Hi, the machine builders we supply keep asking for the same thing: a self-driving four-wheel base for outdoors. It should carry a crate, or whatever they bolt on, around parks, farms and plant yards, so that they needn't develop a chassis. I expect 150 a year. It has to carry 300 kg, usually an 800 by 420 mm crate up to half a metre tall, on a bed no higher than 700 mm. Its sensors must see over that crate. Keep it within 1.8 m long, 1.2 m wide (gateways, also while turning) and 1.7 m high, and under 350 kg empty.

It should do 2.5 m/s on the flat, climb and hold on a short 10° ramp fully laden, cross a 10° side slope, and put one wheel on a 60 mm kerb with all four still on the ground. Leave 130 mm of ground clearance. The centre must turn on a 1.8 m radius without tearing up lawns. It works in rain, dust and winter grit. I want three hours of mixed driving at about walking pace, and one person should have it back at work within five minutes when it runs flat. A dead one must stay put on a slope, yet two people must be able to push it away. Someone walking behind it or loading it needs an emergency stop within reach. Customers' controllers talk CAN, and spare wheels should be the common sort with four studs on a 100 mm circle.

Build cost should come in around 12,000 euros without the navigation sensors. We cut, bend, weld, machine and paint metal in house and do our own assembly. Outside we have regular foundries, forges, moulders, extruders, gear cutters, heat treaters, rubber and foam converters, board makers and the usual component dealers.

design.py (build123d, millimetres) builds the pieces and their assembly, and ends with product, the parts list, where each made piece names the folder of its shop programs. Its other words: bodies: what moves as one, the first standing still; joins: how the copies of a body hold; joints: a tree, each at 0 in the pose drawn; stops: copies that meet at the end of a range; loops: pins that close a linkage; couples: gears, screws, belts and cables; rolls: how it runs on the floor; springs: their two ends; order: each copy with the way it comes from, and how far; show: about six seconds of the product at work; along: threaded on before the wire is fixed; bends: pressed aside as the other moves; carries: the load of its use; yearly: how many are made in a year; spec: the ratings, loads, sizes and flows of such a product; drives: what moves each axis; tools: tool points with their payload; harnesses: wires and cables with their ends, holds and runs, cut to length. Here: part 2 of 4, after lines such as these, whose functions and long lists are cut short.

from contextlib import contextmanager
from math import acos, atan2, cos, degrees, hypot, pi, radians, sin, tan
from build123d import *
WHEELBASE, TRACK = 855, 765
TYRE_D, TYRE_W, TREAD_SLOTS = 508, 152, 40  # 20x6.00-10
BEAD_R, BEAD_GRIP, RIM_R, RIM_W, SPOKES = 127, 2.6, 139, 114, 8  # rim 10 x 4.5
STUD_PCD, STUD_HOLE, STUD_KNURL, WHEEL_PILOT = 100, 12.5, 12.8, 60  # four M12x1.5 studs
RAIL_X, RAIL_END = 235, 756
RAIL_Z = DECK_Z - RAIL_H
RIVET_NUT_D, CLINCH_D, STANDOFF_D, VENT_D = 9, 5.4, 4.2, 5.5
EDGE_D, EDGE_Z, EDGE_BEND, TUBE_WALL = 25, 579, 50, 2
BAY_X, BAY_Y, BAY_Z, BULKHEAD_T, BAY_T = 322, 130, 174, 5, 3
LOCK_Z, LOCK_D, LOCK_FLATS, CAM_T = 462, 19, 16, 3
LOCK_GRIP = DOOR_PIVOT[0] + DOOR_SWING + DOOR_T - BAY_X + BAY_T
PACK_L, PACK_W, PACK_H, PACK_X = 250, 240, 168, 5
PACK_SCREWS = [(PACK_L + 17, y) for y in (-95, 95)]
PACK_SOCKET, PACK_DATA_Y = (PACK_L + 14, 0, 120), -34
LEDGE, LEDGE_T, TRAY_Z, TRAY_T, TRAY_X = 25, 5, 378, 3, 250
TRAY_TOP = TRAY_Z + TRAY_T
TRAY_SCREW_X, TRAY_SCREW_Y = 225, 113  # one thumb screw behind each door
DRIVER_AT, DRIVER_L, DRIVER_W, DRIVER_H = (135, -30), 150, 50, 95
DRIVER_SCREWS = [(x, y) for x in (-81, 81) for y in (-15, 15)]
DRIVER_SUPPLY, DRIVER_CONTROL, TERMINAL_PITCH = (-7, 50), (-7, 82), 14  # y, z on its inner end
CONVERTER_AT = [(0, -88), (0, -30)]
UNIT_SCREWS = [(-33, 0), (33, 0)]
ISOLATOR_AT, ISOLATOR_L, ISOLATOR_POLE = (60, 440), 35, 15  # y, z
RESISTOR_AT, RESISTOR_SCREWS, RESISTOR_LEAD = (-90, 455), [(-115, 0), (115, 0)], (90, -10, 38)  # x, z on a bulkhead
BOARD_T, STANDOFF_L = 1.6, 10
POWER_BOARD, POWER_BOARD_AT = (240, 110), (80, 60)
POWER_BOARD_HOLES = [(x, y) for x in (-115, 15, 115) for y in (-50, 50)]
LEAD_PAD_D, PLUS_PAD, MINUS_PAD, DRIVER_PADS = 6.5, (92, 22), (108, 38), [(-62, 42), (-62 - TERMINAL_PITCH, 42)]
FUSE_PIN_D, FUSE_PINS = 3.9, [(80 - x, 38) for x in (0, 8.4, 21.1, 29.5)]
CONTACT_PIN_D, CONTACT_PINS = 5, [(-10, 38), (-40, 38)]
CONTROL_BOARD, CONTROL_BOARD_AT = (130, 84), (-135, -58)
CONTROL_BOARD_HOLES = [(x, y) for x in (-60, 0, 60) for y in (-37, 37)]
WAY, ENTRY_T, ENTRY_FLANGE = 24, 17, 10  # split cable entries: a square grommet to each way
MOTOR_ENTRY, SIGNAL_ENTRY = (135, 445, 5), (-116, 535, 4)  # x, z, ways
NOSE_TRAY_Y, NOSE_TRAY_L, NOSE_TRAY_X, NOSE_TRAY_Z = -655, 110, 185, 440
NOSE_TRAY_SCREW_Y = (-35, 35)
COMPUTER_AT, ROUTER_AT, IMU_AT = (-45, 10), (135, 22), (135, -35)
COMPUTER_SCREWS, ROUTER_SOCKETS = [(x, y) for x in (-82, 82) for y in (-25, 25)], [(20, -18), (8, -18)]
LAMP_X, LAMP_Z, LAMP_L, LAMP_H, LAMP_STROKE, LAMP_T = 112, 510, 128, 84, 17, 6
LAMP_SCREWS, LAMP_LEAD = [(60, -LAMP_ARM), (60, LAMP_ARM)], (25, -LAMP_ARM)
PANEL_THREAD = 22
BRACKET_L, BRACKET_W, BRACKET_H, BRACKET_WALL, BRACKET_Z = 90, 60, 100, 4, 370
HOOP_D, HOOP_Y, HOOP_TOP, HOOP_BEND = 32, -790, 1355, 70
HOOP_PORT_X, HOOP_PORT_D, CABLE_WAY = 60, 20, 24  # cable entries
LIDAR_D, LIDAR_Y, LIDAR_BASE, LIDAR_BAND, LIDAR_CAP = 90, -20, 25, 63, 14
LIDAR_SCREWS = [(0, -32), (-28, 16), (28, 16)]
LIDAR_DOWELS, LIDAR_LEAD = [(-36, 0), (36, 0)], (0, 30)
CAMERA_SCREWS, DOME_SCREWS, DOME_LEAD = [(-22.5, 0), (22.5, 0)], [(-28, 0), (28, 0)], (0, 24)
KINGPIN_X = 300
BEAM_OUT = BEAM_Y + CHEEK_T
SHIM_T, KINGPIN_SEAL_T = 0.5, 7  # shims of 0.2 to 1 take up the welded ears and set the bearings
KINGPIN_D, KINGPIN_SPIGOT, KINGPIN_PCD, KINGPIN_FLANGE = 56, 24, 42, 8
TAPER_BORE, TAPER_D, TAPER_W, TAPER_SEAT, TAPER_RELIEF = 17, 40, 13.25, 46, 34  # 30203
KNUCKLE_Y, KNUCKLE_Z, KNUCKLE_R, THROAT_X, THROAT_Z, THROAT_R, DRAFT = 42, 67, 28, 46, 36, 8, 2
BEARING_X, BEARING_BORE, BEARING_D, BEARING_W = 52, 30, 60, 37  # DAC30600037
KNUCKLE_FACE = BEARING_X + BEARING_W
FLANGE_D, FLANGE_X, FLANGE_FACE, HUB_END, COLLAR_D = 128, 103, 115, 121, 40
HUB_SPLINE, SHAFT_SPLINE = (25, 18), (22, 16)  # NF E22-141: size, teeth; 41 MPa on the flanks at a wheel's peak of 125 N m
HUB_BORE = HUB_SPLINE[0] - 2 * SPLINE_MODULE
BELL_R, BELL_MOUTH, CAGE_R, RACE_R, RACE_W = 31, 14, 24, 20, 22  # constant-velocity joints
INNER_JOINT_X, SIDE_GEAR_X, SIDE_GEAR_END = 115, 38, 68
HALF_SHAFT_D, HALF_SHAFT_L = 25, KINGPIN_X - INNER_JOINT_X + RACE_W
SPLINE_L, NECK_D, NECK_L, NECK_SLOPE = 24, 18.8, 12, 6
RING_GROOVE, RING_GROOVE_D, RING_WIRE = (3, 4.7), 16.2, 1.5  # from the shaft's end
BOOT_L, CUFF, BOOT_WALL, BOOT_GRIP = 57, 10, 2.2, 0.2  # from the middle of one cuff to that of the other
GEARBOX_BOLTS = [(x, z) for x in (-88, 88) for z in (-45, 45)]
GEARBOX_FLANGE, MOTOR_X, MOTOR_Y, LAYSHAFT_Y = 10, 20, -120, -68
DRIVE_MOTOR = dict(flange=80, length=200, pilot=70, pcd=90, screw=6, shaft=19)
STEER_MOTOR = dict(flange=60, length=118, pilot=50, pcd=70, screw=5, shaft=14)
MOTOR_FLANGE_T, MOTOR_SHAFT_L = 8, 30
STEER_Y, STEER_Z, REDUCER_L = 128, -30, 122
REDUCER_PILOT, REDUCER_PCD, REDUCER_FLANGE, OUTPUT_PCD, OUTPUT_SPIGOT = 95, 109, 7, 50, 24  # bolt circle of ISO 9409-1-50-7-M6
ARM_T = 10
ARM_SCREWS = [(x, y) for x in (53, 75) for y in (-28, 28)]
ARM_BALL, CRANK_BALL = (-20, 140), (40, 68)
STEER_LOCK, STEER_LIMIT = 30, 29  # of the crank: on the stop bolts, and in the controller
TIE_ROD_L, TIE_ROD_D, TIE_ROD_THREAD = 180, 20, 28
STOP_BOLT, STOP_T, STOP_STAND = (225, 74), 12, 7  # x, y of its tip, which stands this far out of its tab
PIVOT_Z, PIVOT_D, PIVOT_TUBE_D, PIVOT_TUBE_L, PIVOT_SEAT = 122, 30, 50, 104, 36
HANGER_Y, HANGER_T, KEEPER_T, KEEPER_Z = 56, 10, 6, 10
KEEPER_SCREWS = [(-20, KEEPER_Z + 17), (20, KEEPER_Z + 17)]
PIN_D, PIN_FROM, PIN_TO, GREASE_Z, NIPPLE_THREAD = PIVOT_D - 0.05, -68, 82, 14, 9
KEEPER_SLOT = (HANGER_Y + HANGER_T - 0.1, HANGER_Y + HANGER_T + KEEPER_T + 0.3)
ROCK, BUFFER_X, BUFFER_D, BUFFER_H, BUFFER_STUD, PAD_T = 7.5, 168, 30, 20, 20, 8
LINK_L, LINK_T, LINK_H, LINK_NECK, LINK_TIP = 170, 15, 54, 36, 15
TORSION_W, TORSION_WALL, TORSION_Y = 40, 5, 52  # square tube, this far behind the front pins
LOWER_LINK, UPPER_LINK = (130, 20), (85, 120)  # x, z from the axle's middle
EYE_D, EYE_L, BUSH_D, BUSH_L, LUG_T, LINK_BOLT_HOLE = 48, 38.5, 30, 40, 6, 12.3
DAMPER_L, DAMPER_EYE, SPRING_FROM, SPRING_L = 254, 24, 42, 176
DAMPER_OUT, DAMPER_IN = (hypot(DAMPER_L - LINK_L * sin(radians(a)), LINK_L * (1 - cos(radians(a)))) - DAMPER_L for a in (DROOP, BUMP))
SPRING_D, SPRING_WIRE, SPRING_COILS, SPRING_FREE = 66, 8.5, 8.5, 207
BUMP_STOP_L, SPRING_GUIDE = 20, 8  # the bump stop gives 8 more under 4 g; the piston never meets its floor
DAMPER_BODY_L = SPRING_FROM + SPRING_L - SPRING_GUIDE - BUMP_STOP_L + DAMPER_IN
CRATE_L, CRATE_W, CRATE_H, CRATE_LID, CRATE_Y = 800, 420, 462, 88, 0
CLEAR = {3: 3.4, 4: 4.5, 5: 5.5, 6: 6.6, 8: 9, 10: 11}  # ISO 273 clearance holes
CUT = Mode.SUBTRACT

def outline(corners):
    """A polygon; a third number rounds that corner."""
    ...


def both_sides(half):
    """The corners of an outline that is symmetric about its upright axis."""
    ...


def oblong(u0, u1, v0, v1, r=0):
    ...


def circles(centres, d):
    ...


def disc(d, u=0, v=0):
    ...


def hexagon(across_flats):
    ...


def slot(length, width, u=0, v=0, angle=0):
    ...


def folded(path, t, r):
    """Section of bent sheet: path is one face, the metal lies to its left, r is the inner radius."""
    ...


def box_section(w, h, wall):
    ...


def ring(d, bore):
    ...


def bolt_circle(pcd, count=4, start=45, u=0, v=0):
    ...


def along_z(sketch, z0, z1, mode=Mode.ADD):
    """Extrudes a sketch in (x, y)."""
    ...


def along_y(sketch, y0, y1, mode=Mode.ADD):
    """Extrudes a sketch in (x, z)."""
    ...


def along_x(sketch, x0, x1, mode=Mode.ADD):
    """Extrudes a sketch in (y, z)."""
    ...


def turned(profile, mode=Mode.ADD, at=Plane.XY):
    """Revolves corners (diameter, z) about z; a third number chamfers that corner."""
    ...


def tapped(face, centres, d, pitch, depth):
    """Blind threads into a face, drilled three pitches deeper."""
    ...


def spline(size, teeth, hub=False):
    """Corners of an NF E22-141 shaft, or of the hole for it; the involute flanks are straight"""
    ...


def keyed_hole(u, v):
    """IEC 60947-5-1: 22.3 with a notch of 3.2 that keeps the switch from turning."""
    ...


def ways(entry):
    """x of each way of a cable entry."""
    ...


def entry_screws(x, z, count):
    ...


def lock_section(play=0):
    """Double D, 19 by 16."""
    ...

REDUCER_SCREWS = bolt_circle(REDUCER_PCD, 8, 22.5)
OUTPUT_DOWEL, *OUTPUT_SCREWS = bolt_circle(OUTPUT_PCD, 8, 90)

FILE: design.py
def make_hub_blank():
    """As turned; z counts outward from the kingpin."""
    with BuildPart() as blank:
        turned([(HUB_BORE, KNUCKLE_FACE, 0.5), (41, KNUCKLE_FACE, 0.5), (41, FLANGE_X, 3), (FLANGE_D, FLANGE_X, 1), (FLANGE_D, FLANGE_FACE, 1),
                (WHEEL_PILOT - 0.1, FLANGE_FACE), (WHEEL_PILOT - 0.1, HUB_END, 1), (HUB_BORE, HUB_END, 0.5)])
    return blank.part


def make_wheel_hub():
    with BuildPart() as hub:
        add(make_hub_blank())
        along_z(outline(spline(*HUB_SPLINE, hub=True)), KNUCKLE_FACE, HUB_END, CUT)
        along_z(circles(bolt_circle(STUD_PCD), STUD_HOLE), FLANGE_X, FLANGE_FACE, CUT)
    return hub.part


def make_half_shaft():
    """Both ends are alike: a spline, the groove into which its snap ring shuts, and a neck."""
    end = HALF_SHAFT_L / 2
    shoulder = end - SPLINE_L - NECK_L
    with BuildPart() as shaft:
        along_z(outline(spline(*SHAFT_SPLINE)), end - SPLINE_L, end)
        turned([(0, shoulder), (SHAFT_SPLINE[0], shoulder), (SHAFT_SPLINE[0], end, 1), (0, end)], Mode.INTERSECT)
        turned([(0, 0), (HALF_SHAFT_D, 0), (HALF_SHAFT_D, shoulder - NECK_SLOPE), (NECK_D, shoulder), (NECK_D, end - SPLINE_L), (0, end - SPLINE_L)])
        along_z(ring(HALF_SHAFT_D + 1, RING_GROOVE_D), end - RING_GROOVE[1], end - RING_GROOVE[0], CUT)
        mirror(about=Plane.XY)
    return shaft.part


# Steering

def inner_lock():
    """How far the inner wheel's knuckle has turned with the crank at full lock."""
    arm, crank, centre = Vector(ARM_BALL), Vector(CRANK_BALL), Vector(-KINGPIN_X, STEER_Y)
    rod, reach = (centre + crank - arm).length, centre + crank.rotate(Axis.Z, STEER_LOCK)
    return reach.get_angle(arm) - degrees(acos((arm.length ** 2 + reach.length ** 2 - rod ** 2) / (2 * arm.length * reach.length)))


def make_steering_arm():
    """Its slanted inner flank meets the stop bolt squarely at full lock."""
    x, y = ARM_BALL
    far, near = (Vector(STOP_BOLT[0] - KINGPIN_X, STOP_BOLT[1] + v).rotate(Axis.Z, -inner_lock()) for v in (20, -16))
    with BuildPart() as arm:
        along_z(outline([(39, -44, 12), (89, -44, 12), (89, 45, 20), (46, 84, 25), (x + 16, 90, 15), (x + 16, y + 16, 15), (x - 16, y + 16, 15),
                         (far.X, far.Y, 20), (near.X, near.Y, 6), (20, 54, 25), (39, 32, 25)]), -ARM_T / 2, ARM_T / 2)
        along_z(circles(ARM_SCREWS, 10.5), -ARM_T, ARM_T, CUT)
        along_z(disc(LINK_BOLT_HOLE, x, y), -ARM_T, ARM_T, CUT)
    return arm.part


def make_crank_lever():
    """Screwed and dowelled to the reducer's output flange."""
    x, y = CRANK_BALL
    with BuildPart() as lever:
        along_z(outline(both_sides([(32, -36, 28), (x + 22, y + 17, 15)])), 0, ARM_T)
        along_z(disc(OUTPUT_SPIGOT), 0, ARM_T, CUT)
        along_z(disc(6, *OUTPUT_DOWEL), 0, ARM_T, CUT)
        along_z(circles(OUTPUT_SCREWS, CLEAR[6]), 0, ARM_T, CUT)
        along_z(circles([(-x, y), (x, y)], LINK_BOLT_HOLE), 0, ARM_T, CUT)
    return lever.part


def make_tie_rod():
    half = TIE_ROD_L / 2
    with BuildPart() as rod:
        turned([(0, -half), (TIE_ROD_D, -half, 1), (TIE_ROD_D, half, 1), (0, half)])
        for face in (Plane.XY.offset(half), Plane.YX.offset(half)):
            tapped(face, [(0, 0)], 12, 1.75, TIE_ROD_THREAD)
    return rod.part


# Rocker

def make_pivot_tube():
    half = PIVOT_TUBE_L / 2
    with BuildPart() as tube:
        turned([(PIVOT_SEAT, -half, 1), (PIVOT_TUBE_D, -half, 0.5), (PIVOT_TUBE_D, half, 0.5), (PIVOT_SEAT, half, 1)])
    return tube.part


def make_pivot_bush():
    """Pressing it in closes the bore by 0.07."""
    flange, bore, seat = HANGER_Y - PIVOT_TUBE_L / 2 - 0.4, PIVOT_D + 0.1, PIVOT_SEAT + 0.08
    with BuildPart() as bush:
        turned([(bore, -30, 0.5), (seat, -30, 0.8), (seat, 0), (48, 0), (48, flange, 0.5), (bore, flange, 0.8)])
    return bush.part


def make_pivot_pin():
    """+z points to the nose. Grease runs from the nipple to the room between the bushes."""
    floor, thread_end = GREASE_Z - 6, PIN_TO - NIPPLE_THREAD
    with BuildPart() as pin:
        turned([(0, PIN_FROM), (PIN_D, PIN_FROM, 1.5), (PIN_D, PIN_TO, 1), (0, PIN_TO)])
        turned([(0, PIN_TO), (8, PIN_TO), (8, thread_end), (7, thread_end), (7, floor), (0, floor - 3.5 * tan(radians(20)))], CUT)  # M8x1
        along_y(disc(4, 0, GREASE_Z), 0, PIVOT_D, CUT)
        along_x(oblong(KEEPER_Z, PIVOT_D, *KEEPER_SLOT), -PIVOT_D, PIVOT_D, CUT)
    return pin.part


def make_keeper_plate():
    with BuildPart() as plate:
        along_z(oblong(-34, 34, KEEPER_Z, KEEPER_Z + 31, 4), 0, KEEPER_T)  # after DIN 15058
        along_z(circles(KEEPER_SCREWS, CLEAR[8]), 0, KEEPER_T, CUT)
    return plate.part


# Rear suspension

def make_link_beam():
    """Deepest where the torsion tube is fillet-welded to it all round."""
    edge = [(LINK_TIP, LINK_NECK / 2), (TORSION_Y - TORSION_W / 2, LINK_H / 2, 20), (TORSION_Y + TORSION_W / 2, LINK_H / 2, 50), (LINK_L - LINK_TIP, LINK_NECK / 2)]
    with BuildPart() as beam:
        along_z(outline([*[(u, -v, *r) for u, v, *r in edge], *reversed(edge)]), -LINK_T / 2, LINK_T / 2)
        along_z(circles([(0, 0), (LINK_L, 0)], EYE_D), -LINK_T, LINK_T, CUT)
    return beam.part


def make_link_eye():
    with BuildPart() as eye:
        turned([(BUSH_D, -EYE_L / 2, 1), (EYE_D, -EYE_L / 2, 0.5), (EYE_D, EYE_L / 2, 0.5), (BUSH_D, EYE_L / 2, 1)])
    return eye.part


def make_torsion_tube():
    """Ties the lower links into one arm, which takes the body's roll."""
    half = LOWER_LINK[0] - LINK_T / 2
    with BuildPart() as tube:
        along_x(box_section(TORSION_W, TORSION_W, TORSION_WALL), -half, half)
        along_z(disc(VENT_D), -TORSION_W, 0, CUT)  # vent
    return tube.part


def make_coil_spring():
    with BuildPart() as spring:
        along_z(ring(SPRING_D, SPRING_D - 2 * SPRING_WIRE), 0, SPRING_L)
    return spring.part


# Trays and boards

def shifted(points, origin, sign=1):
    return [(sign * (origin[0] + x), sign * (origin[1] + y)) for x, y in points]


TRAY_NUTS = (shifted(DRIVER_SCREWS, DRIVER_AT) + shifted(DRIVER_SCREWS, DRIVER_AT, -1)
             + [point for unit in CONVERTER_AT for point in shifted(UNIT_SCREWS, unit)])
TRAY_STANDOFFS = shifted(POWER_BOARD_HOLES, POWER_BOARD_AT) + shifted(CONTROL_BOARD_HOLES, CONTROL_BOARD_AT)
TRAY_SCREWS = [(s * TRAY_SCREW_X, -s * TRAY_SCREW_Y) for s in (1, -1)]
NOSE_NUTS = shifted(COMPUTER_SCREWS, COMPUTER_AT) + shifted(UNIT_SCREWS, ROUTER_AT) + shifted(UNIT_SCREWS, IMU_AT)


def make_electrics_tray():
    y, z = ISOLATOR_AT[0], ISOLATOR_AT[1] - TRAY_Z
    with BuildPart() as tray:
        along_z(oblong(-TRAY_X + 12, TRAY_X - 12, -BAY_Y + 5, BAY_Y - 5, 6), 0, TRAY_T)
        along_y(folded([(TRAY_X - 12, 0), (TRAY_X, 0), (TRAY_X, z + 30)], TRAY_T, 4), y - 35, y + 35)
        post = folded([(TRAY_X - 12, 0), (TRAY_X, 0), (TRAY_X, 40)], TRAY_T, 4)  # each pack's lead is tied to one
        along_y(post + post.mirror(Plane.YZ), -6, 6)
        along_x(keyed_hole(y, z), TRAY_X - TRAY_T, TRAY_X, CUT)
        along_z(circles(TRAY_NUTS, CLINCH_D), 0, TRAY_T, CUT)
        along_z(circles(TRAY_STANDOFFS, STANDOFF_D), 0, TRAY_T, CUT)
        along_z(circles(TRAY_SCREWS, CLEAR[6]), 0, TRAY_T, CUT)
    return tray.part


def make_computer_tray():
    brim, wall, height = RAIL_X + 14, NOSE_TRAY_X + TRAY_T, RAIL_Z - NOSE_TRAY_Z - TRAY_T
    with BuildPart() as tray:
        along_y(folded([(-brim, height), (-wall, height), (-wall, 0), (wall, 0), (wall, height), (brim, height)], TRAY_T, 4), -NOSE_TRAY_L / 2, NOSE_TRAY_L / 2)
        along_z(circles(NOSE_NUTS, CLINCH_D), 0, TRAY_T, CUT)
        along_z(circles([(s * RAIL_X, y) for s in (-1, 1) for y in NOSE_TRAY_SCREW_Y], CLEAR[6]), height, height + TRAY_T, CUT)
    return tray.part


def bare_board(size, holes):
    along_z(oblong(-size[0] / 2, size[0] / 2, -size[1] / 2, size[1] / 2), 0, BOARD_T)
    along_z(circles(holes, 3.2), 0, BOARD_T, CUT)


def make_power_board():
    with BuildPart() as board:
        bare_board(POWER_BOARD, POWER_BOARD_HOLES)
        for holes, d in (([PLUS_PAD, MINUS_PAD, *DRIVER_PADS], LEAD_PAD_D), (FUSE_PINS, FUSE_PIN_D), (CONTACT_PINS, CONTACT_PIN_D)):
            along_z(circles([(x, s * y) for x, y in holes for s in (-1, 1)], d), 0, BOARD_T, CUT)
    return board.part


def make_control_board():
    with BuildPart() as board:
        bare_board(CONTROL_BOARD, CONTROL_BOARD_HOLES)
    return board.part


# Bought: wheels

def make_tyre():
    r, w, bead = TYRE_D / 2, TYRE_W / 2, RIM_W / 2
    outside = [(BEAD_R - BEAD_GRIP, bead), (RIM_R + 1, bead), (168, w, 45), (r - 4, w, 44), (r, 14, 200)]
    inside = [(r - 14, w - 8, 36), (170, w - 8, 40), (RIM_R + 3, bead - 11), (BEAD_R - BEAD_GRIP, bead - 11)]

    def other(side):
        return [(c[0], -c[1], *c[2:]) for c in reversed(side)]

    with BuildPart() as tyre:
        revolve(Plane.XZ * outline(outside + other(outside) + other(inside) + inside), Axis.Z)
        for z in (-36, -12, 12, 36):
            revolve(Plane.XZ * oblong(r - 8, r + 1, z - 2.5, z + 2.5), Axis.Z, mode=CUT)
        for z, start in ((-60, 0), (60, 180 / TREAD_SLOTS)):
            with Locations((0, 0, z)):
                with PolarLocations(r - 4, TREAD_SLOTS, start):
                    Box(16, 4, 34, rotation=(0, -z / 2, 0), mode=CUT)
    return tyre.part


def make_rim():
    """z counts outward from the middle plane."""
    seat, lip, half, pad = 2 * BEAD_R, 2 * RIM_R, RIM_W / 2, KINGPIN_X + FLANGE_FACE - TRACK / 2
    with BuildPart() as rim:
        turned([(WHEEL_PILOT, pad, 1), (128, pad), (216, 42), (216, 0), (seat - 10, -14), (seat - 10, -half - 6, 3), (lip, -half - 6, 2), (lip, -half), (seat, -half),
                (seat, -11), (226, 3), (226, 28), (seat, 38), (seat, half), (lip, half), (lip, half + 6, 2), (254, half + 6), (228, 55), (128, 54), (WHEEL_PILOT, 54, 1)])
        along_z(disc(WHEEL_PILOT + 2), 42, 46.1, CUT)  # groove for the cap
        window = outline([(61, -16, 7), (104, -35, 5), (110, 0, 90), (104, 35, 5), (61, 16, 7)])
        for k in range(SPOKES):
            along_z(window.rotate(Axis.Z, (k + 0.5) * 360 / SPOKES), pad - 1, half + 6, CUT)
        for centre in bolt_circle(STUD_PCD):  # 60 degree nut seats
            turned([(0, pad), (14, pad), (14, 40), (20, 45), (26, 45), (26, half), (0, half)], CUT, Plane((*centre, 0)))
        along_z(disc(8, *bolt_circle(236, 1, 22.5)[0]), 52, 70)  # valve
    return rim.part


def make_hub_cap():
    """Six barbed fingers catch in the rim's groove."""
    skirt = WHEEL_PILOT - 0.1
    with BuildPart() as cap:
        turned([(skirt - 3, -11), (skirt - 1, -11), (skirt + 1.2, -8.5), (skirt + 1.2, -8), (skirt, -8), (skirt, 0), (64, 0), (62, 6), (40, 18), (0, 18),
                (0, 16), (39, 16), (skirt - 3, 4)])
        for k in range(3):
            along_z(slot(70, 14, angle=60 * k), -11, 0, CUT)
    return cap.part


def make_wheel_stud():
    pressed = STUD_HOLE + 0.06  # the knurl is 0.3 larger than its hole and cuts its own grooves; drawn as pressed in
    with BuildPart() as stud:
        turned([(0, -4), (18, -4, 1), (18, 0), (pressed, 0), (pressed, 11), (12, 11), (12, 32, 1), (0, 32)])
    return stud.part


def make_wheel_nut():
    with BuildPart() as nut:
        turned([(0, 0), (14, 0), (20, 5), (16, 5), (16, 21, 3), (0, 21)])
        along_z(hexagon(17), 5, 17)
        along_z(disc(12), 0, 17, CUT)
    return nut.part


# Bought: bearings and joints

def make_wheel_bearing_outer():
    with BuildPart() as race:
        turned([(46, 0), (BEARING_D, 0, 1), (BEARING_D, BEARING_W, 1), (46, BEARING_W)])
    return race.part


def make_wheel_bearing_inner():
    with BuildPart() as race:
        turned([(BEARING_BORE, 0, 1), (45.8, 0), (45.8, BEARING_W), (BEARING_BORE, BEARING_W, 1)])
    return race.part


def make_kingpin_bearing_cup():
    with BuildPart() as cup:
        turned([(31, 0), (TAPER_D, 0, 0.8), (TAPER_D, 11, 0.3), (36, 11)])
    return cup.part


def make_kingpin_bearing_cone():
    with BuildPart() as cone:
        turned([(TAPER_BORE, 1.25), (31.5, 1.25), (35.9, 11), (26, 11), (26, TAPER_W), (TAPER_BORE, TAPER_W, 0.8)])
    return cone.part


def make_kingpin_seal():
    """Pressed in back first: the lip faces outward, +z, keeps dirt out and lifts to let spent grease pass."""
    with BuildPart() as seal:
        turned([(26, 0), (TAPER_D + 0.2, 0, 0.5), (TAPER_D + 0.2, KINGPIN_SEAL_T), (37, KINGPIN_SEAL_T), (37, 2), (29, 2), (29, 6), (26, 6), (KINGPIN_SPIGOT - 0.5, 4.5)])
    return seal.part


def make_outer_joint():
    """Bell and stub axle in one; z counts outward from the kingpin."""
    journal, thread_start = BEARING_BORE + 0.01, HUB_END - 3
    with BuildPart() as bell:
        Sphere(BELL_R)
        turned([(0, 0), (COLLAR_D, 0), (COLLAR_D, BEARING_X, 0.5), (journal, BEARING_X), (journal, KNUCKLE_FACE - 1, 1), (20, KNUCKLE_FACE - 1),
                (20, HUB_END + 29, 1.2), (0, HUB_END + 29)])
        along_z(outline(spline(*HUB_SPLINE)), KNUCKLE_FACE - 1, thread_start)
        Sphere(CAGE_R, mode=CUT)
        along_z(disc(2 * BELL_R), -BELL_R, -BELL_MOUTH, CUT)
    return bell.part


def make_joint_cage():
    with BuildPart() as cage:
        Sphere(CAGE_R - 0.05)
        Sphere(RACE_R, mode=CUT)
        along_z(disc(2 * CAGE_R), -9, 9, Mode.INTERSECT)
    return cage.part


def make_joint_race(r):
    """The shaft ends flush with its +z face."""
    half = RACE_W / 2
    with BuildPart() as race:
        Sphere(r - 0.05)
        along_z(disc(2 * r), -half, half, Mode.INTERSECT)
        along_z(outline(spline(*SHAFT_SPLINE, hub=True)), -half, half, CUT)
        along_z(disc(SHAFT_SPLINE[0] + 0.2), half - RING_GROOVE[1], half - RING_GROOVE[0], CUT)
        turned([(0, -half), (SHAFT_SPLINE[0] + 1, -half), (NECK_D, 3.5 - half), (0, 3.5 - half)], CUT)  # shuts the snap ring
    return race.part


def make_inner_joint():
    """Its race plunges and tilts in the bore, so that the gearbox needn't lie in line with the wheels. z counts outward from the middle of the axle."""
    floor, mouth = INNER_JOINT_X - 22, INNER_JOINT_X + 20
    with BuildPart() as housing:
        turned([(0, SIDE_GEAR_END), (32, SIDE_GEAR_END), (32, floor - 14), (2 * BELL_R, floor - 4), (2 * BELL_R, mouth, 1), (2 * CAGE_R, mouth, 1),
                (2 * CAGE_R, floor), (0, floor)])
        along_z(outline(spline(*HUB_SPLINE)), SIDE_GEAR_X, SIDE_GEAR_END)
        along_z(disc(HUB_BORE + 1), SIDE_GEAR_X + 2, SIDE_GEAR_X + 2 + RING_WIRE)  # its own snap ring
    return housing.part


def make_snap_ring():
    with BuildPart() as clip:
        revolve(Plane.XZ * disc(RING_WIRE, (SHAFT_SPLINE[0] + 0.2 - RING_WIRE) / 2), Axis.Z, 300)
    return clip.part


def make_joint_boot():
    """From the middle of its large cuff."""
    large, small = BELL_R - BOOT_GRIP, HALF_SHAFT_D / 2 - BOOT_GRIP
    inside = [(large, -CUFF / 2), (large, 14), (23, 22), (27, 29), (18, 36), (22, 43), (small, BOOT_L - CUFF / 2), (small, BOOT_L + CUFF / 2)]
    with BuildPart() as boot:
        revolve(Plane.XZ * outline(inside + [(r + BOOT_WALL, z) for r, z in reversed(inside)]), Axis.Z)
    return boot.part


def make_boot_clip(seat):
    bore = seat + 2 * (BOOT_WALL - 2 * BOOT_GRIP)
    with BuildPart() as clip:
        along_z(ring(bore + 1.2, bore), -3.5, 3.5)
    return clip.part


def make_rod_end():
    with BuildPart() as housing:
        turned([(0, -6), (32, -6, 1.5), (32, 6, 1.5), (0, 6)])
        along_x(disc(12), 12, 54)
        Sphere(11.15, mode=CUT)
    return housing.part


def make_rod_end_ball():
    with BuildPart() as ball:
        Sphere(11.1)
        along_z(ring(30, 12.05), -8, 8, Mode.INTERSECT)
    return ball.part


def make_link_bush():
    with BuildPart() as bush:
        turned([(18.1, -EYE_L / 2), (BUSH_D + 0.08, -EYE_L / 2, 0.8), (BUSH_D + 0.08, EYE_L / 2, 0.8), (18.1, EYE_L / 2)])
    return bush.part


def make_sleeve(length):
    with BuildPart() as sleeve:
        along_z(ring(18, 12.1), -length / 2, length / 2)
    return sleeve.part


PISTON_Z, PISTON_T = 100, 14


def make_damper_body():
    with BuildPart() as body:
        turned([(0, 10), (20, 10), (20, 24), (40, 28), (40, DAMPER_BODY_L, 1), (0, DAMPER_BODY_L)])
        along_x(disc(32), 1 - DAMPER_EYE / 2, DAMPER_EYE / 2 - 1)
        along_x(disc(18.1), -DAMPER_EYE, DAMPER_EYE, CUT)
        along_z(disc(34), PISTON_Z + DAMPER_IN - BUMP_STOP_L, PISTON_Z + PISTON_T + DAMPER_OUT, CUT)
        along_z(disc(12.1), PISTON_Z, DAMPER_L, CUT)
    return body.part


def make_spring_collar():
    with BuildPart() as collar:
        turned([(40, -8), (SPRING_D, -8, 1), (SPRING_D, 0), (46, 0), (46, 8, 1), (40, 8)])
        along_z(circles(bolt_circle(SPRING_D, 6, 30), 6), -8, 0, CUT)
    return collar.part


def make_damper_rod():
    seat = SPRING_FROM + SPRING_L
    with BuildPart() as rod:
        turned([(0, PISTON_Z), (33.9, PISTON_Z), (33.9, PISTON_Z + PISTON_T), (12, PISTON_Z + PISTON_T), (12, seat - SPRING_GUIDE), (46, seat - SPRING_GUIDE, 1), (46, seat),
                (SPRING_D, seat), (SPRING_D, seat + 5), (20, seat + 12), (20, DAMPER_L - 10), (0, DAMPER_L - 10)])
        along_x(disc(32, 0, DAMPER_L), 1 - DAMPER_EYE / 2, DAMPER_EYE / 2 - 1)
        along_x(disc(18.1, 0, DAMPER_L), -DAMPER_EYE, DAMPER_EYE, CUT)
    return rod.part


def make_bump_stop():
    """Grips the damper's rod under the spring seat, z = 0."""
    with BuildPart() as stop:
        turned([(11.7, 0), (40, 0, 1), (40, -8), (36, -11), (40, -14), (34, -BUMP_STOP_L), (11.7, -BUMP_STOP_L)])
    return stop.part


def make_rocker_buffer():
    with BuildPart() as buffer:
        turned([(0, -BUFFER_STUD), (8, -BUFFER_STUD, 0.8), (8, 0), (BUFFER_D, 0), (BUFFER_D, BUFFER_H, 1), (0, BUFFER_H)])
    return buffer.part


def make_grease_nipple():
    with BuildPart() as nipple:
        turned([(2, -5.5), (8, -5.5), (8, 0), (5, 4), (4.5, 7), (6.5, 8.5), (4, 11), (2, 11)])
        along_z(hexagon(9), 0, 3)
        along_z(disc(2), 0, 3, CUT)
    return nipple.part



def motor_sockets(length, **_):
    """How far the power and the encoder socket lie behind a motor's flange."""
    return (length - 100, length - 70) if length > 150 else (length - 36, length - 12)


def make_motor(flange, length, pilot, pcd, screw, shaft):
    """The flange bears on z = 0; the sockets face +x."""
    half, corner = flange / 2, pcd / 2 ** 0.5 - flange / 2 - 1.3 * screw
    with BuildPart() as motor:
        along_z(oblong(-half, half, -half, half, 5), 0, MOTOR_FLANGE_T)
        along_z(outline(both_sides([(corner, -half), (half, -corner), (half, corner), (corner, half)])), MOTOR_FLANGE_T, length)
        chamfer(motor.edges().group_by(Axis.Z)[-1], 2)
        along_z(disc(pilot - 0.04), -3, 0)
        along_z(circles(bolt_circle(pcd), CLEAR[screw]), 0, MOTOR_FLANGE_T, CUT)
        for z, d in zip(motor_sockets(length), (flange * 0.3, 14)):
            along_x(disc(d, 0, z), half, half + 6)
        turned([(0, -3), (shaft + 1.1, -3), (shaft + 1.1, 14), (half + 1, 14), (half + 1, length * 0.6 + 1),
                (12.1, length * 0.6 + 1), (12.1, length - 14), (0, length - 14)], CUT)
    return motor.part


def make_drive_motor():
    length = DRIVE_MOTOR["length"]
    with BuildPart() as motor:
        add(make_motor(**DRIVE_MOTOR))
        along_z(disc(16.1), length - 12, length, CUT)
        along_z(disc(20.1), length - 12, length - 9, CUT)
    return motor.part


def make_brake_lever():
    """On the motor's end, z = 0. Its face cam lifts the brake, and a detent keeps it lifted while the robot is pushed."""
    with BuildPart() as lever:
        turned([(0, -11.95), (20, -11.95), (20, -9.05), (16, -9.05), (16, 0), (30, 0), (30, 8, 1), (0, 8)])
        along_z(slot(84, 14, 35), 3, 8)
    return lever.part


def make_rotor(flange, length, shaft, **_):
    with BuildPart() as rotor:
        turned([(0, -MOTOR_SHAFT_L), (shaft, -MOTOR_SHAFT_L, 0.5), (shaft, -4), (shaft + 1, -4), (shaft + 1, 14.2), (flange / 2, 14.2), (flange / 2, length * 0.6 + 0.8),
                (12, length * 0.6 + 0.8), (12, length - 15), (0, length - 15)])
        along_x(slot(20, 5, 0, -17, 90), 0, shaft / 2 + 2)
    return rotor.part


def motor_socket_bore(shaft):
    along_z(disc(shaft), -MOTOR_SHAFT_L - 1, 0, CUT)
    along_z(oblong(0, shaft / 2 + 2.3, -2.5, 2.5), -MOTOR_SHAFT_L - 1, 0, CUT)


ALONG_X = Plane.YZ  # z of a shaft is x of the axle


def make_axle_gearbox():
    with BuildPart() as case:
        turned([(0, -66), (62, -66, 2), (62, -58), (140, -58, 6), (140, 58, 14), (62, 58), (62, 66, 2), (0, 66)], at=ALONG_X)
        along_x(outline([(-15, -66), (-15, 66), (MOTOR_Y - 44, 44, 14), (MOTOR_Y - 44, -44, 14)]), -50, MOTOR_X)
        along_y(oblong(-102, 102, -59, 59, 12), -BEAM_OUT - GEARBOX_FLANGE, -BEAM_OUT)
        along_z(disc(14, -15, -100), 40, 72)  # breather
        along_z(disc(18, -15, -70), -65, -40)  # drain plug
        along_y(circles(GEARBOX_BOLTS, CLEAR[8]), -BEAM_OUT - GEARBOX_FLANGE, -BEAM_OUT, CUT)
        turned([(0, -66), (36.1, -66), (36.1, -56), (50.1, -56), (50.1, -42), (90, -42), (90, -14), (122, -14), (122, 14), (90, 14), (90, 42),
                (50.1, 42), (50.1, 56), (36.1, 56), (36.1, 66), (0, 66)], CUT, ALONG_X)
        turned([(0, -46), (15.1, -46), (15.1, -38), (90, -38), (90, -18), (24, -18), (24, 11), (15.1, 11), (15.1, 17), (0, 17)],
               CUT, ALONG_X.shift_origin((0, LAYSHAFT_Y, 0)))
        turned([(0, -66), (12.1, -66), (12.1, -58), (22, -58), (22, -36), (32.1, -36), (32.1, -3.5), (DRIVE_MOTOR["pilot"], -3.5), (DRIVE_MOTOR["pilot"], 0), (0, 0)],
               CUT, ALONG_X.offset(MOTOR_X).shift_origin((MOTOR_X, MOTOR_Y, 0)))
        along_x(circles(bolt_circle(DRIVE_MOTOR["pcd"], u=MOTOR_Y), 6), MOTOR_X - 15, MOTOR_X, CUT)
    return case.part


def make_gearbox_pinion():
    with BuildPart() as pinion:
        turned([(0, -65.8), (12, -65.8), (12, -57), (18, -57), (18, -35.8), (32, -35.8), (32, -4), (0, -4)])
        motor_socket_bore(DRIVE_MOTOR["shaft"])
    return pinion.part


def make_gearbox_layshaft():
    with BuildPart() as shaft:
        turned([(0, -45.8), (15, -45.8), (15, -36), (85, -36, 1), (85, -20, 1), (19, -20), (19, 10.8), (15, 10.8), (15, 16.8), (0, 16.8)])
    return shaft.part

def make_differential():
    """Carrier and ring gear, with the two planet bevels on their pin."""
    with BuildPart() as carrier:
        turned([(36.1, -55.8), (50, -55.8), (50, -17), (70, -17), (70, -10), (116, -10, 1), (116, 10, 1), (70, 10), (70, 24, 4), (50, 24), (50, 55.8), (36.1, 55.8),
                (36.1, 14), (56, 14), (56, -14), (36.1, -14)])
        turned([(0, -29), (8, -29), (8, -24), (15, -24), (9, -13), (8, -13), (8, 13), (9, 13), (15, 24), (8, 24), (8, 29), (0, 29)], at=ALONG_X)
    return carrier.part


def make_side_gear():
    with BuildPart() as gear:
        turned([(0, 5), (26, 5), (48, 8.2), (48, 13.9), (36, 13.9), (36, SIDE_GEAR_END, 0.5), (0, SIDE_GEAR_END)])
        along_z(outline(spline(*HUB_SPLINE, hub=True)), SIDE_GEAR_X, SIDE_GEAR_END, CUT)
        along_z(disc(HUB_SPLINE[0] + 1), SIDE_GEAR_X - 3, SIDE_GEAR_X + 2.1 + RING_WIRE, CUT)  # the joint's snap ring opens here
    return gear.part


OUTPUT_Z = -KNUCKLE_Z - STEER_Z  # the reducer's output face, from the back of its flange


def make_steering_reducer():
    with BuildPart() as case:
        turned([(0, OUTPUT_Z + 6), (90, OUTPUT_Z + 6, 1), (90, -REDUCER_FLANGE), (118, -REDUCER_FLANGE, 0.5), (118, 0, 0.5), (REDUCER_PILOT, 0),
                (REDUCER_PILOT, 12, 1), (90, 12), (90, REDUCER_L - 25, 2), (0, REDUCER_L - 25)])
        along_z(oblong(-35, 35, -35, 35, 12), REDUCER_L - 25, REDUCER_L)
        turned([(0, OUTPUT_Z), (64.1, OUTPUT_Z), (64.1, -20), (70.1, -20), (70.1, 0), (56, 0), (56, 42), (26.1, 42), (26.1, REDUCER_L - 3.5),
                (STEER_MOTOR["pilot"], REDUCER_L - 3.5), (STEER_MOTOR["pilot"], REDUCER_L), (0, REDUCER_L)], CUT)
        along_z(circles(REDUCER_SCREWS, CLEAR[5]), -REDUCER_FLANGE, 0, CUT)
        along_z(circles(bolt_circle(STEER_MOTOR["pcd"]), 5), REDUCER_L - 12, REDUCER_L, CUT)
    return case.part


def make_reducer_carrier():
    spigot = OUTPUT_SPIGOT - 0.04
    with BuildPart() as carrier:
        turned([(0, OUTPUT_Z - 6), (spigot, OUTPUT_Z - 6, 0.8), (spigot, OUTPUT_Z), (64, OUTPUT_Z, 0.5), (64, -19.8), (70, -19.8), (70, -0.2), (54, -0.2),
                (54, 41.8), (13, 41.8), (13, 11.8), (0, 11.8)])
        along_z(circles(OUTPUT_SCREWS, 6), OUTPUT_Z, OUTPUT_Z + 13, CUT)
        along_z(disc(5.98, *OUTPUT_DOWEL), OUTPUT_Z - 8, OUTPUT_Z)
    return carrier.part


def make_reducer_sun():
    with BuildPart() as sun:
        turned([(0, -110), (12, -110), (12, -40), (26, -40), (26, -4), (0, -4)])
        motor_socket_bore(STEER_MOTOR["shaft"])
    return sun.part


# Bought: electrics and sensors

def make_battery_pack():
    with BuildPart() as pack:
        along_x(oblong(-PACK_W / 2, PACK_W / 2, 0, PACK_H, 8), 0, PACK_L)
        along_z(oblong(PACK_L - 10, PACK_L + 32, -110, 110, 6), 0, 4)
        along_z(circles(PACK_SCREWS, 8), 0, 4, CUT)
        along_z(folded([(PACK_L, -60), (PACK_L + 38, -60), (PACK_L + 38, 60), (PACK_L, 60)], 9, 8), 50, 66)  # handle
        along_z(oblong(PACK_L - 4, PACK_L + 26, PACK_DATA_Y - 10, 22, 2), 85, PACK_SOCKET[2])  # SB50 and M8 sockets
    return pack.part


def make_servo_driver():
    x, y, level = DRIVER_L / 2, DRIVER_W / 2, MOTOR_ENTRY[1] - TRAY_TOP
    with BuildPart() as driver:
        along_z(oblong(-x - 12, x + 12, -y, y, 3), 0, 3)
        along_z(oblong(-x, x, -y, y, 3), 3, DRIVER_H)
        for k in range(-6, 7):  # cooling fins
            along_z(oblong(10 * k - 3, 10 * k + 3, y - 10, y), 8, DRIVER_H, CUT)
        for u in ways(MOTOR_ENTRY):
            along_y(oblong(u - DRIVER_AT[0] - 11, u - DRIVER_AT[0] + 11, level - 9, level + 9), -y - 3, -y)
        for (v, z), width, height in ((DRIVER_SUPPLY, 15, 12), (DRIVER_CONTROL, 10, 4)):
            along_x(oblong(v - width, v + width, z - height, z + height), -x - 2, -x)
        along_z(circles(DRIVER_SCREWS, CLEAR[4]), 0, 3, CUT)
    return driver.part


def unit_foot(width):
    along_z(oblong(-39, 39, -width / 2, width / 2, 4), 0, 3)
    along_z(circles(UNIT_SCREWS, CLEAR[4]), 0, 3, CUT)


def make_converter():
    with BuildPart() as converter:
        unit_foot(52)
        along_z(oblong(-27, 27, -26, 26, 2), 3, 26)
        for x in (-8, 0, 8):
            along_z(oblong(x - 2, x + 2, -26, 26), 20, 26, CUT)
        for x in (-19, 19):
            along_z(oblong(x - 6, x + 6, -7, 7), 26, 29)
    return converter.part


def make_brake_resistor():
    """Its feet hold it 8 off the bulkhead, in the open air."""
    with BuildPart() as resistor:
        along_x(oblong(-30, 30, 8, RESISTOR_LEAD[2], 3), -105, 105)
        for s in (-1, 1):
            along_y(outline([(s * 103, 0), (s * 123, 0), (s * 123, 3), (s * 106, 3), (s * 106, 30), (s * 103, 30)]), -20, 20)
        for y in range(-20, 21, 10):  # cooling ribs
            along_x(oblong(y - 2, y + 2, RESISTOR_LEAD[2] - 3, RESISTOR_LEAD[2]), -105, 75, CUT)
        along_z(circles(RESISTOR_SCREWS, CLEAR[5]), 0, 3, CUT)
    return resistor.part


def panel_key():
    """The nib for the notch of a keyed hole."""
    return oblong(-1.5, 1.5, 9, 12.8)


def make_isolator():
    """The body bears on the back of the panel, z = 0; its four terminals face the rear."""
    with BuildPart() as switch:
        along_z(oblong(-27, 27, -27, 27, 5), -ISOLATOR_L, 0)
        turned([(0, 0), (PANEL_THREAD, 0), (PANEL_THREAD, 14), (14, 14), (14, 20), (0, 20)])
        along_z(panel_key(), 0, 2)
        along_y(oblong(-10, 10, 18, 42, 4), -3, 3)
    return switch.part


def make_stop_button():
    with BuildPart() as button:
        turned([(0, -40), (20, -40), (20, -14), (PANEL_THREAD, -14), (PANEL_THREAD, 0), (30, 0), (30, 8), (20, 8), (20, 15), (40, 15, 1), (40, 25, 3), (0, 28)])
        along_z(panel_key(), -1.8, 0)
    return button.part


STOP_BOX_LEAD = (0, -42, 16)


def make_stop_box():
    with BuildPart() as box:
        unit_foot(40)
        along_z(oblong(-27, 27, -30, 30, 6), 0, 45)
        turned([(0, 45), (30, 45), (30, 53), (20, 53), (20, 60), (40, 60, 1), (40, 70, 3), (0, 73)])
        along_y(disc(14, 0, STOP_BOX_LEAD[2]), STOP_BOX_LEAD[1], -30)  # gland
    return box.part


CHARGING_SHELL, CAN_SHELL = 24, 16


def make_panel_socket(shell, poles):
    with BuildPart() as socket:
        turned([(0, -28), (12, -28), (19, -20), (19, -12), (PANEL_THREAD, -12), (PANEL_THREAD, 0), (29, 0), (29, 3), (shell, 3), (shell, 13, 1), (0, 13)])
        along_z(panel_key(), -1.8, 0)
        along_z(ring(shell - 4, shell - 8), 3, 13, CUT)
        along_z(circles(bolt_circle(shell / 3, poles), shell / 12), 3, 13, CUT)  # sunk contacts, which no finger reaches
    return socket.part


def make_socket_cap(shell):
    with BuildPart() as cap:
        turned([(shell - 0.4, 4), (shell + 4, 4), (shell + 4, 15, 1), (0, 15), (0, 13), (shell - 0.4, 13)])
        along_z(slot(16, 10, shell / 2 + 2), 13, 15)
    return cap.part


def make_sonar():
    with BuildPart() as probe:
        turned([(0, -22), (18, -22), (18, 0), (25, 0), (25, 3, 1), (16, 3), (16, 2), (0, 2)])
    return probe.part


def make_lamp():
    """A C-shaped light guide, open toward -x."""
    with BuildPart() as lamp:
        along_z(folded([(0, -LAMP_H / 2), (LAMP_L, -LAMP_H / 2), (LAMP_L, LAMP_H / 2), (0, LAMP_H / 2)], LAMP_STROKE, 12), 0, LAMP_T)
        chamfer(lamp.edges().group_by(Axis.Z)[-1], 1.5)
        along_z(circles(LAMP_SCREWS, 4), 0, 5, CUT)
        along_z(disc(8, *LAMP_LEAD), -8, 0)  # M8 socket, IEC 61076-2-104
    return lamp.part


def make_computer():
    with BuildPart() as computer:
        along_z(oblong(-88, 88, -40, 40, 4), 0, 3)
        along_z(oblong(-75, 75, -40, 40, 3), 3, 55)
        for k in range(-6, 7):
            along_z(oblong(10 * k - 3, 10 * k + 3, -40, 40), 45, 55, CUT)
        along_z(circles(COMPUTER_SCREWS, CLEAR[4]), 0, 3, CUT)
    return computer.part


def make_router():
    with BuildPart() as router:
        unit_foot(58)
        along_z(oblong(-27, 27, -29, 29, 3), 3, 34)
        along_z(circles(ROUTER_SOCKETS, 6.35), 34, 42)  # SMA
    return router.part


def make_aerial():
    with BuildPart() as aerial:
        turned([(0, 0), (22, 0), (22, 8, 2), (10, 8), (8, 48, 2), (0, 48)])
    return aerial.part


def make_inertial_sensor():
    with BuildPart() as sensor:
        unit_foot(32)
        along_z(oblong(-18, 18, -16, 16, 3), 3, 28)
    return sensor.part


def make_lidar_base():
    with BuildPart() as base:
        turned([(0, 0), (LIDAR_D, 0, 1), (LIDAR_D, LIDAR_BASE, 1), (0, LIDAR_BASE)])
        along_z(circles(LIDAR_SCREWS, 4), 0, 9, CUT)
        along_z(circles(LIDAR_DOWELS, 4.05), 0, 6, CUT)
    return base.part


def make_lidar_window():
    with BuildPart() as window:
        along_z(disc(LIDAR_D - 2), 0, LIDAR_BAND)
    return window.part


def make_lidar_cap():
    with BuildPart() as cap:
        along_z(disc(LIDAR_D), 0, LIDAR_CAP)
        fillet(cap.edges().group_by(Axis.Z)[-1], 7)
    return cap.part


def make_stereo_camera():
    with BuildPart() as camera:
        along_y(oblong(-45, 45, 0, 25, 10), -12.5, 12.5)
        along_y(circles([(x, 12.5) for x in (-30, -8, 20, 32)], 9), -12.5, -11.5, CUT)
        along_z(circles(CAMERA_SCREWS, 4), 0, 7, CUT)
    return camera.part


def make_dome_camera():
    with BuildPart() as camera:
        revolve(Plane.XZ * outline([(0, 0), (40, 0), (40, -10, 2), (34, -10), (34, -36, 25), (0, -36)]), Axis.Z)
        along_z(circles(DOME_SCREWS, 4), -7, 0, CUT)
    return camera.part


def make_entry_frame(count):
    x, y = WAY * count / 2, WAY / 2
    with BuildPart() as frame:
        along_z(oblong(-x - 18, x + 18, -y - 9, y + 9, 5), 0, ENTRY_FLANGE)
        along_z(oblong(-x - 4, x + 4, -y - 9, y + 9, 2), ENTRY_FLANGE, ENTRY_T + 2)
        along_z(oblong(-x, x, -y, y), 0, ENTRY_T, CUT)
        along_z(oblong(2 - x, x - 2, 2 - y, y - 2), ENTRY_T, ENTRY_T + 2, CUT)
        along_z(circles(entry_screws(0, 0, count), CLEAR[5]), 0, ENTRY_FLANGE, CUT)
    return frame.part


def make_entry_grommet(bore):
    """Slit on one side, to go over its cable."""
    with BuildPart() as grommet:
        along_z(oblong(-WAY / 2, WAY / 2, -WAY / 2 - 0.3, WAY / 2 + 0.3), 0, ENTRY_T)
        along_z(disc(bore), 0, ENTRY_T, CUT)
    return grommet.part


# Bought: hardware

def make_lock_body():
    with BuildPart() as body:
        turned([(0, 0), (23, 0), (23, 3, 1.5), (0, 3)])
        along_z(lock_section(), -8.8, 0)
        along_z(disc(12.1), -8.8, 3, CUT)
    return body.part


def make_lock_plug():
    with BuildPart() as barrel:
        turned([(0, -LOCK_GRIP), (12, -LOCK_GRIP), (12, 3.1), (15, 3.1), (15, 4.5, 0.5), (0, 4.5)])
        along_z(oblong(-2.6, 2.6, -2.6, 2.6), 0.2 - LOCK_GRIP - CAM_T, -LOCK_GRIP)
        along_z(disc(4), -LOCK_GRIP - CAM_T, -2, CUT)
        along_z(slot(9, 2), 0, 5, CUT)
    return barrel.part


def make_lock_cam():
    with BuildPart() as cam:
        along_x(outline(both_sides([(3, 0), (14, 2.4), (14, CAM_T)])), -14, 27)  # ramps of 12 degrees draw the door in
        along_z(oblong(-14, 27, -14, 14, 6), 0, CAM_T, Mode.INTERSECT)
        along_z(disc(16), 0, CAM_T)
        along_z(oblong(-2.65, 2.65, -2.65, 2.65), 0, CAM_T, CUT)
    return cam.part


def make_door_pivot():
    with BuildPart() as screw:
        turned([(0, -9), (6, -9, 0.5), (6, 0), (8, 0), (8, 4), (13, 4), (13, 7, 0.8), (0, 7)])
        along_z(oblong(-7, 7, -0.8, 0.8), 5.4, 7, CUT)
    return screw.part


def make_thumb_screw():
    with BuildPart() as screw:
        turned([(0, -12), (6, -12, 0.6), (6, 0), (12, 0), (12, 10), (24, 10, 0.5), (24, 15, 0.5), (0, 15)])
    return screw.part


def make_tube_plug(d):
    bore = d - 2 * TUBE_WALL
    with BuildPart() as plug:
        turned([(0, 0), (bore - 6, 0), (bore - 6, -11), (bore - 2, -11), (bore - 2, 0), (d, 0), (d, 4, 2), (0, 4)])
        for z in (-10, -7, -4):  # the ribs are 0.8 oversize and fold over in the tube; drawn as fitted
            along_z(ring(bore + 0.08, bore - 3), z, z + 1.2)
    return plug.part


def make_port_grommet():
    """As it sits in the hoop's wall."""
    with BuildPart() as grommet:
        along_y(ring(HOOP_PORT_D + 3, HOOP_PORT_D - 3), 0, HOOP_D)
        along_x(ring(HOOP_D + 3, HOOP_D), -HOOP_D, HOOP_D, Mode.INTERSECT)
        along_y(ring(HOOP_PORT_D + 0.6, HOOP_PORT_D - 3), 0, HOOP_D)
        along_x(ring(HOOP_D + 3, HOOP_D - 2 * TUBE_WALL - 2), -HOOP_D, HOOP_D, Mode.INTERSECT)
    return grommet.part


def make_foot_grommet():
    with BuildPart() as grommet:
        turned([(CABLE_WAY - 4, -BRACKET_WALL), (CABLE_WAY + 0.8, -BRACKET_WALL, 0.8), (CABLE_WAY + 0.8, 0), (CABLE_WAY + 5, 0),
                (CABLE_WAY + 5, 2, 0.8), (CABLE_WAY - 4, 2, 1.2)])
    return grommet.part


def make_cap_screw(d, length):
    head, key = {4: (7, 3), 5: (8.5, 4), 6: (10, 5), 8: (13, 6), 10: (16, 8)}[d]
    with BuildPart() as screw:
        turned([(0, -length), (d, -length, 0.5), (d, 0), (head, 0), (head, d, d / 12), (0, d)])
        along_z(hexagon(key), 0.45 * d, d, CUT)
    return screw.part


def make_button_screw(d, length):
    head, height, key = {3: (5.7, 1.65, 2), 4: (7.6, 2.2, 2.5), 6: (10.5, 3.3, 4), 8: (14, 4.4, 5)}[d]
    with BuildPart() as screw:
        turned([(0, -length), (d, -length, d / 10), (d, 0), (head, 0), (head, height), (0, height)])
        fillet(screw.edges().group_by(Axis.Z)[-1], 0.85 * height)
        along_z(hexagon(key), 0.4 * height, height, CUT)
    return screw.part


def make_hex_bolt(d, length):
    flats, height = {8: (13, 5.3), 10: (16, 6.4), 12: (18, 7.5)}[d]
    with BuildPart() as bolt:
        turned([(0, -length), (d, -length, 0.6), (d, 0), (0, 0)])
        along_z(hexagon(flats), 0, height)
    return bolt.part


def make_nut(d, flats, height, collar=0):
    with BuildPart() as nut:
        along_z(hexagon(flats), 0, height)
        if collar:
            turned([(0, height), (0.94 * flats, height), (0.8 * flats, height + collar), (0, height + collar)])
        along_z(disc(d), 0, height + collar, CUT)
    return nut.part


def make_ring(bore, d, length):
    """Washers, standoffs and inserts."""
    with BuildPart() as part:
        along_z(ring(d, bore), min(length, 0), max(length, 0))
    return part.part


def make_clinch_nut():
    with BuildPart() as nut:
        turned([(4, -0.9), (5.4, -0.9), (5.4, 0), (7.9, 0), (7.9, 2), (4, 2)])
    return nut.part


def make_dowel():
    with BuildPart() as pin:
        turned([(0, 0), (4, 0, 0.4), (4, 20, 0.4), (0, 20)])
    return pin.part


def make_crate():
    x, y = CRATE_W / 2, CRATE_L / 2
    with BuildPart() as crate:
        along_z(oblong(14 - x, x - 14, 14 - y, y - 14), 0, CRATE_H - CRATE_LID)
        along_z(oblong(-x, x, -y, y, 2), CRATE_H - CRATE_LID, CRATE_H)
        for s in (-1, 1):  # corner battens
            along_z(oblong(6 - x, x - 6, s * (y - 44) - 30, s * (y - 44) + 30), 0, CRATE_H - CRATE_LID)
        for catch in (-310, 0, 310):
            along_x(oblong(catch - 28, catch + 28, CRATE_H - 42, CRATE_H - 18, 4), -x - 4, x + 4)
        along_y(circles([(u, CRATE_H - CRATE_LID + 14) for u in range(-180, 181, 40)], 10), -y - 2, y + 2)  # screw heads
        along_z(oblong(23 - x, x - 23, 23 - y, y - 23), 9, CRATE_H - 9, CUT)
    return crate.part


# Parts list

BLACK, WHITE, ZINC = "#2b2f31 paint", "white paint", "zinc steel"
S235, S355, C45, CRMO = "mild steel S235", "structural steel S355", "steel C45", "alloy steel 42CrMo4"
ALU_SHEET, ALU_BAR = "aluminium 5052-H32", "aluminium 6061-T6"
PIECES = {}


def made(material, finish, *names):
    for name in names:
        PIECES[name] = {"folder": name.lower().replace(" ", "_"), "material": material, "finish": finish}


def bought(name, what, material, finish, grams, threads=(), **more):
    PIECES[name] = {"bought": what, "material": material, "finish": finish, "grams": grams, **more}
    if threads:
        PIECES[name]["threads"] = list(threads)


def thread(male, d, pitch, z0, z1, centres=((0, 0),)):
    return [{"male": male, "d": d, "pitch": pitch, "from": [x, y, z0], "to": [x, y, z1]} for x, y in centres]


made(S235, BLACK, "Frame rail", "Cross member", "Nose post", "Edge tube", "Cover boss", "Rail boss", "Buffer post", "Bay floor", "Bay lintel", "Tray ledge", "Cable comb",
     "Pack stop", "Pack guide", "Seal frame",
     "Nose fascia", "Tail fascia", "Skid plate", "Bumper tube", "Bumper bracket", "Bumper plate", "Bumper stay", "Bumper post", "Hoop", "Crossbar",
     "Mast plate", "Hoop foot", "Hoop tab", "Head plate", "Rail bow", "Rail post", "Axle strap", "Axle web", "End stop", "Side stop")
made(S355, BLACK, "Nose plate", "Tail plate", "Rocker hanger", "Hanger web", "Buffer pad", "Link lug", "Damper lug", "Axle cheek", "Axle ear",
     "Pivot tube", "Link beam", "Link eye", "Torsion tube", "Bulkhead", "Rail lug", "Steering bracket", "Stop tab")
made("stainless steel 304", "stainless steel", "Kingpin shim")
made(S355, ZINC, "Steering arm", "Crank lever", "Bearing retainer", "Keeper plate")
made("ductile iron", BLACK, "Knuckle")
made(C45, ZINC, "Wheel hub", "Tie rod")
made(C45, "chrome", "Pivot pin")
made(CRMO, ZINC, "Kingpin", "Half shaft")
made("phosphor bronze", "bronze", "Pivot bush")
made("spring steel", BLACK, "Coil spring")
made(ALU_SHEET, BLACK, "Deck")
made(ALU_SHEET, WHITE, "Side cover", "Battery door", "Door runner")
made(ALU_SHEET, "aluminium", "Electrics tray", "Computer tray", "Name plate")
made(ALU_BAR, "#3c4244 paint", "Clamp cap", "Clamp back", "Lidar pedestal")
made("PA12", "#33383a plastic", "Head shell")
made("foam", "black rubber", "Door gasket", "Deck seal")
made("FR4", "green", "Power board", "Control board")
made(S235, BLACK, "Heat shield")

bought("Tyre", "tubeless pneumatic tyre 20x6.00-10, 6 ply, 250 kg", "rubber NR", "#3d3f40 rubber", 5200)
bought("Rim", "cast alloy rim 10 x 4.5, 4 x 100, with valve", "aluminium A356", "aluminium", 3300)
bought("Hub cap", "wheel centre cap 60", "ASA", "#c9cbcc paint", 15)
bought("Wheel stud", f"wheel stud M12x1.5 x 32, knurl {STUD_KNURL}", "bolt steel 23MnB4", ZINC, 36, thread(True, 12, 1.5, 11, 32))
bought("Wheel nut", "closed wheel nut M12x1.5, 60 degree seat", "bolt steel 23MnB4", "chrome", 24, thread(False, 12, 1.5, 0, 17))
for name, grams in (("Wheel bearing outer", 240), ("Wheel bearing inner", 180)):
    bought(name, "sealed double-row wheel bearing DAC30600037", "bearing steel 100Cr6", "steel", grams)
for name, grams in (("Kingpin bearing cup", 28), ("Kingpin bearing cone", 50)):
    bought(name, "taper roller bearing 30203, packed with grease", "bearing steel 100Cr6", "steel", grams)
bought("Kingpin seal", "radial shaft seal DIN 3760 A 24x40x7", "rubber NBR", "black rubber", 9)
FIXED_JOINT = "fixed constant-velocity ball joint 62, 600 N m, greased, with stub axle; splines NF E22-141 25 and 22"
bought("Outer joint", FIXED_JOINT, CRMO, "steel", 1000, thread(True, 20, 1.5, HUB_END - 3, HUB_END + 29))
bought("Joint cage", FIXED_JOINT, "bearing steel 100Cr6", "steel", 80)
bought("Outer joint race", FIXED_JOINT, "bearing steel 100Cr6", "steel", 130)
PLUNGING_JOINT = "plunging constant-velocity ball joint 62, 600 N m, 20 of plunge, greased, with snap ring; splines NF E22-141 25 and 22"
bought("Inner joint", PLUNGING_JOINT, CRMO, "steel", 800)
bought("Inner joint race", PLUNGING_JOINT, "bearing steel 100Cr6", "steel", 220)
bought("Snap ring", "round wire snap ring 22 x 1.5", "spring steel", "blackened steel", 1, flexible=True)
bought("Joint boot", "bellows boot for a constant-velocity joint, 62 to 25", "rubber CR", "black rubber", 28)
for name, d, grams in (("Large boot clip", 66, 7), ("Small boot clip", 29, 3)):
    bought(name, f"low-profile stepless boot clip {d} x 7", "stainless steel 304", "stainless steel", grams, flexible=True)
for name, grams, threads in (("Rod end", 70, [{"male": True, "d": 12, "pitch": 1.75, "from": [21, 0, 0], "to": [54, 0, 0]}]), ("Rod end ball", 25, ())):
    bought(name, "sealed rod end M12 male, ISO 12240-4 series K", CRMO, ZINC, grams, threads)
bought("Link bush", "steel-cased rubber suspension bush 12 x 30 x 40", S235, "black rubber", 55)
bought("Link sleeve", "steel-cased rubber suspension bush 12 x 30 x 40", C45, ZINC, 44)
DAMPER = "coil-over oil damper, 55 mm stroke, M12 eyes, with bump stop and inner rebound buffer"
for name, grams in (("Damper body", 850), ("Damper rod", 380), ("Damper sleeve", 26)):
    bought(name, DAMPER, C45, "black paint" if name == "Damper body" else "chrome", grams)
bought("Bump stop", DAMPER, "rubber NR", "black rubber", 35)
PIECES["Damper body"]["threads"] = thread(True, 40, 1.5, 28, 80)
bought("Spring collar", "coil-over adjusting collar M40x1.5", ALU_BAR, "black paint", 50, thread(False, 40, 1.5, -8, 8))
bought("Rocker buffer", "flat rubber buffer 30 x 20, 70 Shore A, with stud M8x20", "rubber NR", "black rubber", 30, thread(True, 8, 1.25, 0, -BUFFER_STUD))
bought("Grease nipple", "grease nipple DIN 71412 A M8x1", C45, ZINC, 4, thread(True, 8, 1, 0, -5.5))

DRIVE = "servo motor 48 V 1000 W 3000 rpm 3.2 N m, flange 80, IP65, with encoder and 8 N m spring-applied brake with latching, monitored hand release"
bought("Drive motor", DRIVE, ALU_BAR, "black paint", 3200)
bought("Drive rotor", DRIVE, C45, "steel", 1100)
bought("Brake lever", DRIVE, C45, ZINC, 95)
STEER = "servo motor 48 V 400 W 3000 rpm 1.27 N m, flange 60, IP65, with multi-turn absolute encoder"
bought("Steering motor", STEER, ALU_BAR, "black paint", 1000)
bought("Steering rotor", STEER, C45, "steel", 400)
GEARBOX = "axle gearbox 28:1, two helical stages in oil, with bevel differential"
bought("Axle gearbox", GEARBOX, "aluminium A356", "#45494b paint", 4600,
       [{"male": False, "d": 6, "pitch": 1, "from": [MOTOR_X, y, z], "to": [MOTOR_X - 15, y, z]} for y, z in bolt_circle(DRIVE_MOTOR["pcd"], u=MOTOR_Y)])
for name, grams in (("Gearbox pinion", 180), ("Gearbox layshaft", 800), ("Differential", 1700), ("Side gear", 440)):
    bought(name, GEARBOX, "case-hardening steel 16MnCr5", "steel", grams)
REDUCER = "planetary reducer size 90 with output flange, 50:1, 110 N m, 176 N m peak"
bought("Steering reducer", REDUCER, ALU_BAR, "#45494b paint", 1700, thread(False, 5, 0.8, REDUCER_L, REDUCER_L - 12, bolt_circle(STEER_MOTOR["pcd"])))
bought("Reducer carrier", REDUCER, CRMO, "steel", 1500, thread(False, 6, 1, OUTPUT_Z, OUTPUT_Z + 13, OUTPUT_SCREWS))
bought("Reducer sun", REDUCER, CRMO, "steel", 170)

bought("Battery pack", "LiFePO4 battery pack 48 V 24 Ah, 50 A (100 A for 10 s), with fuse, protection (BMS) on isolated CAN and thermistor, SB50 socket",
       ALU_SHEET, "#30465c paint", 13000)
bought("Servo driver", "dual-axis CANopen servo driver 48 V, 25 A (75 A peak) + 12 A (36 A peak), with brake output, braking chopper and isolated enable input",
       ALU_BAR, "#55595c paint", 850)
bought("Converter", "DC-DC converter 48 V to 12 V 10 A", ALU_BAR, "aluminium", 170)
bought("Brake resistor", "aluminium-housed braking resistor 2.2 ohm 300 W, IP65, with thermal cut-out and lead", ALU_BAR, "black paint", 650)
bought("Isolator", "two-pole battery isolator switch 60 V 80 A", "PBT-GF30 V0", "#c0281e plastic", 190, thread(True, PANEL_THREAD, 1, 0, 14))
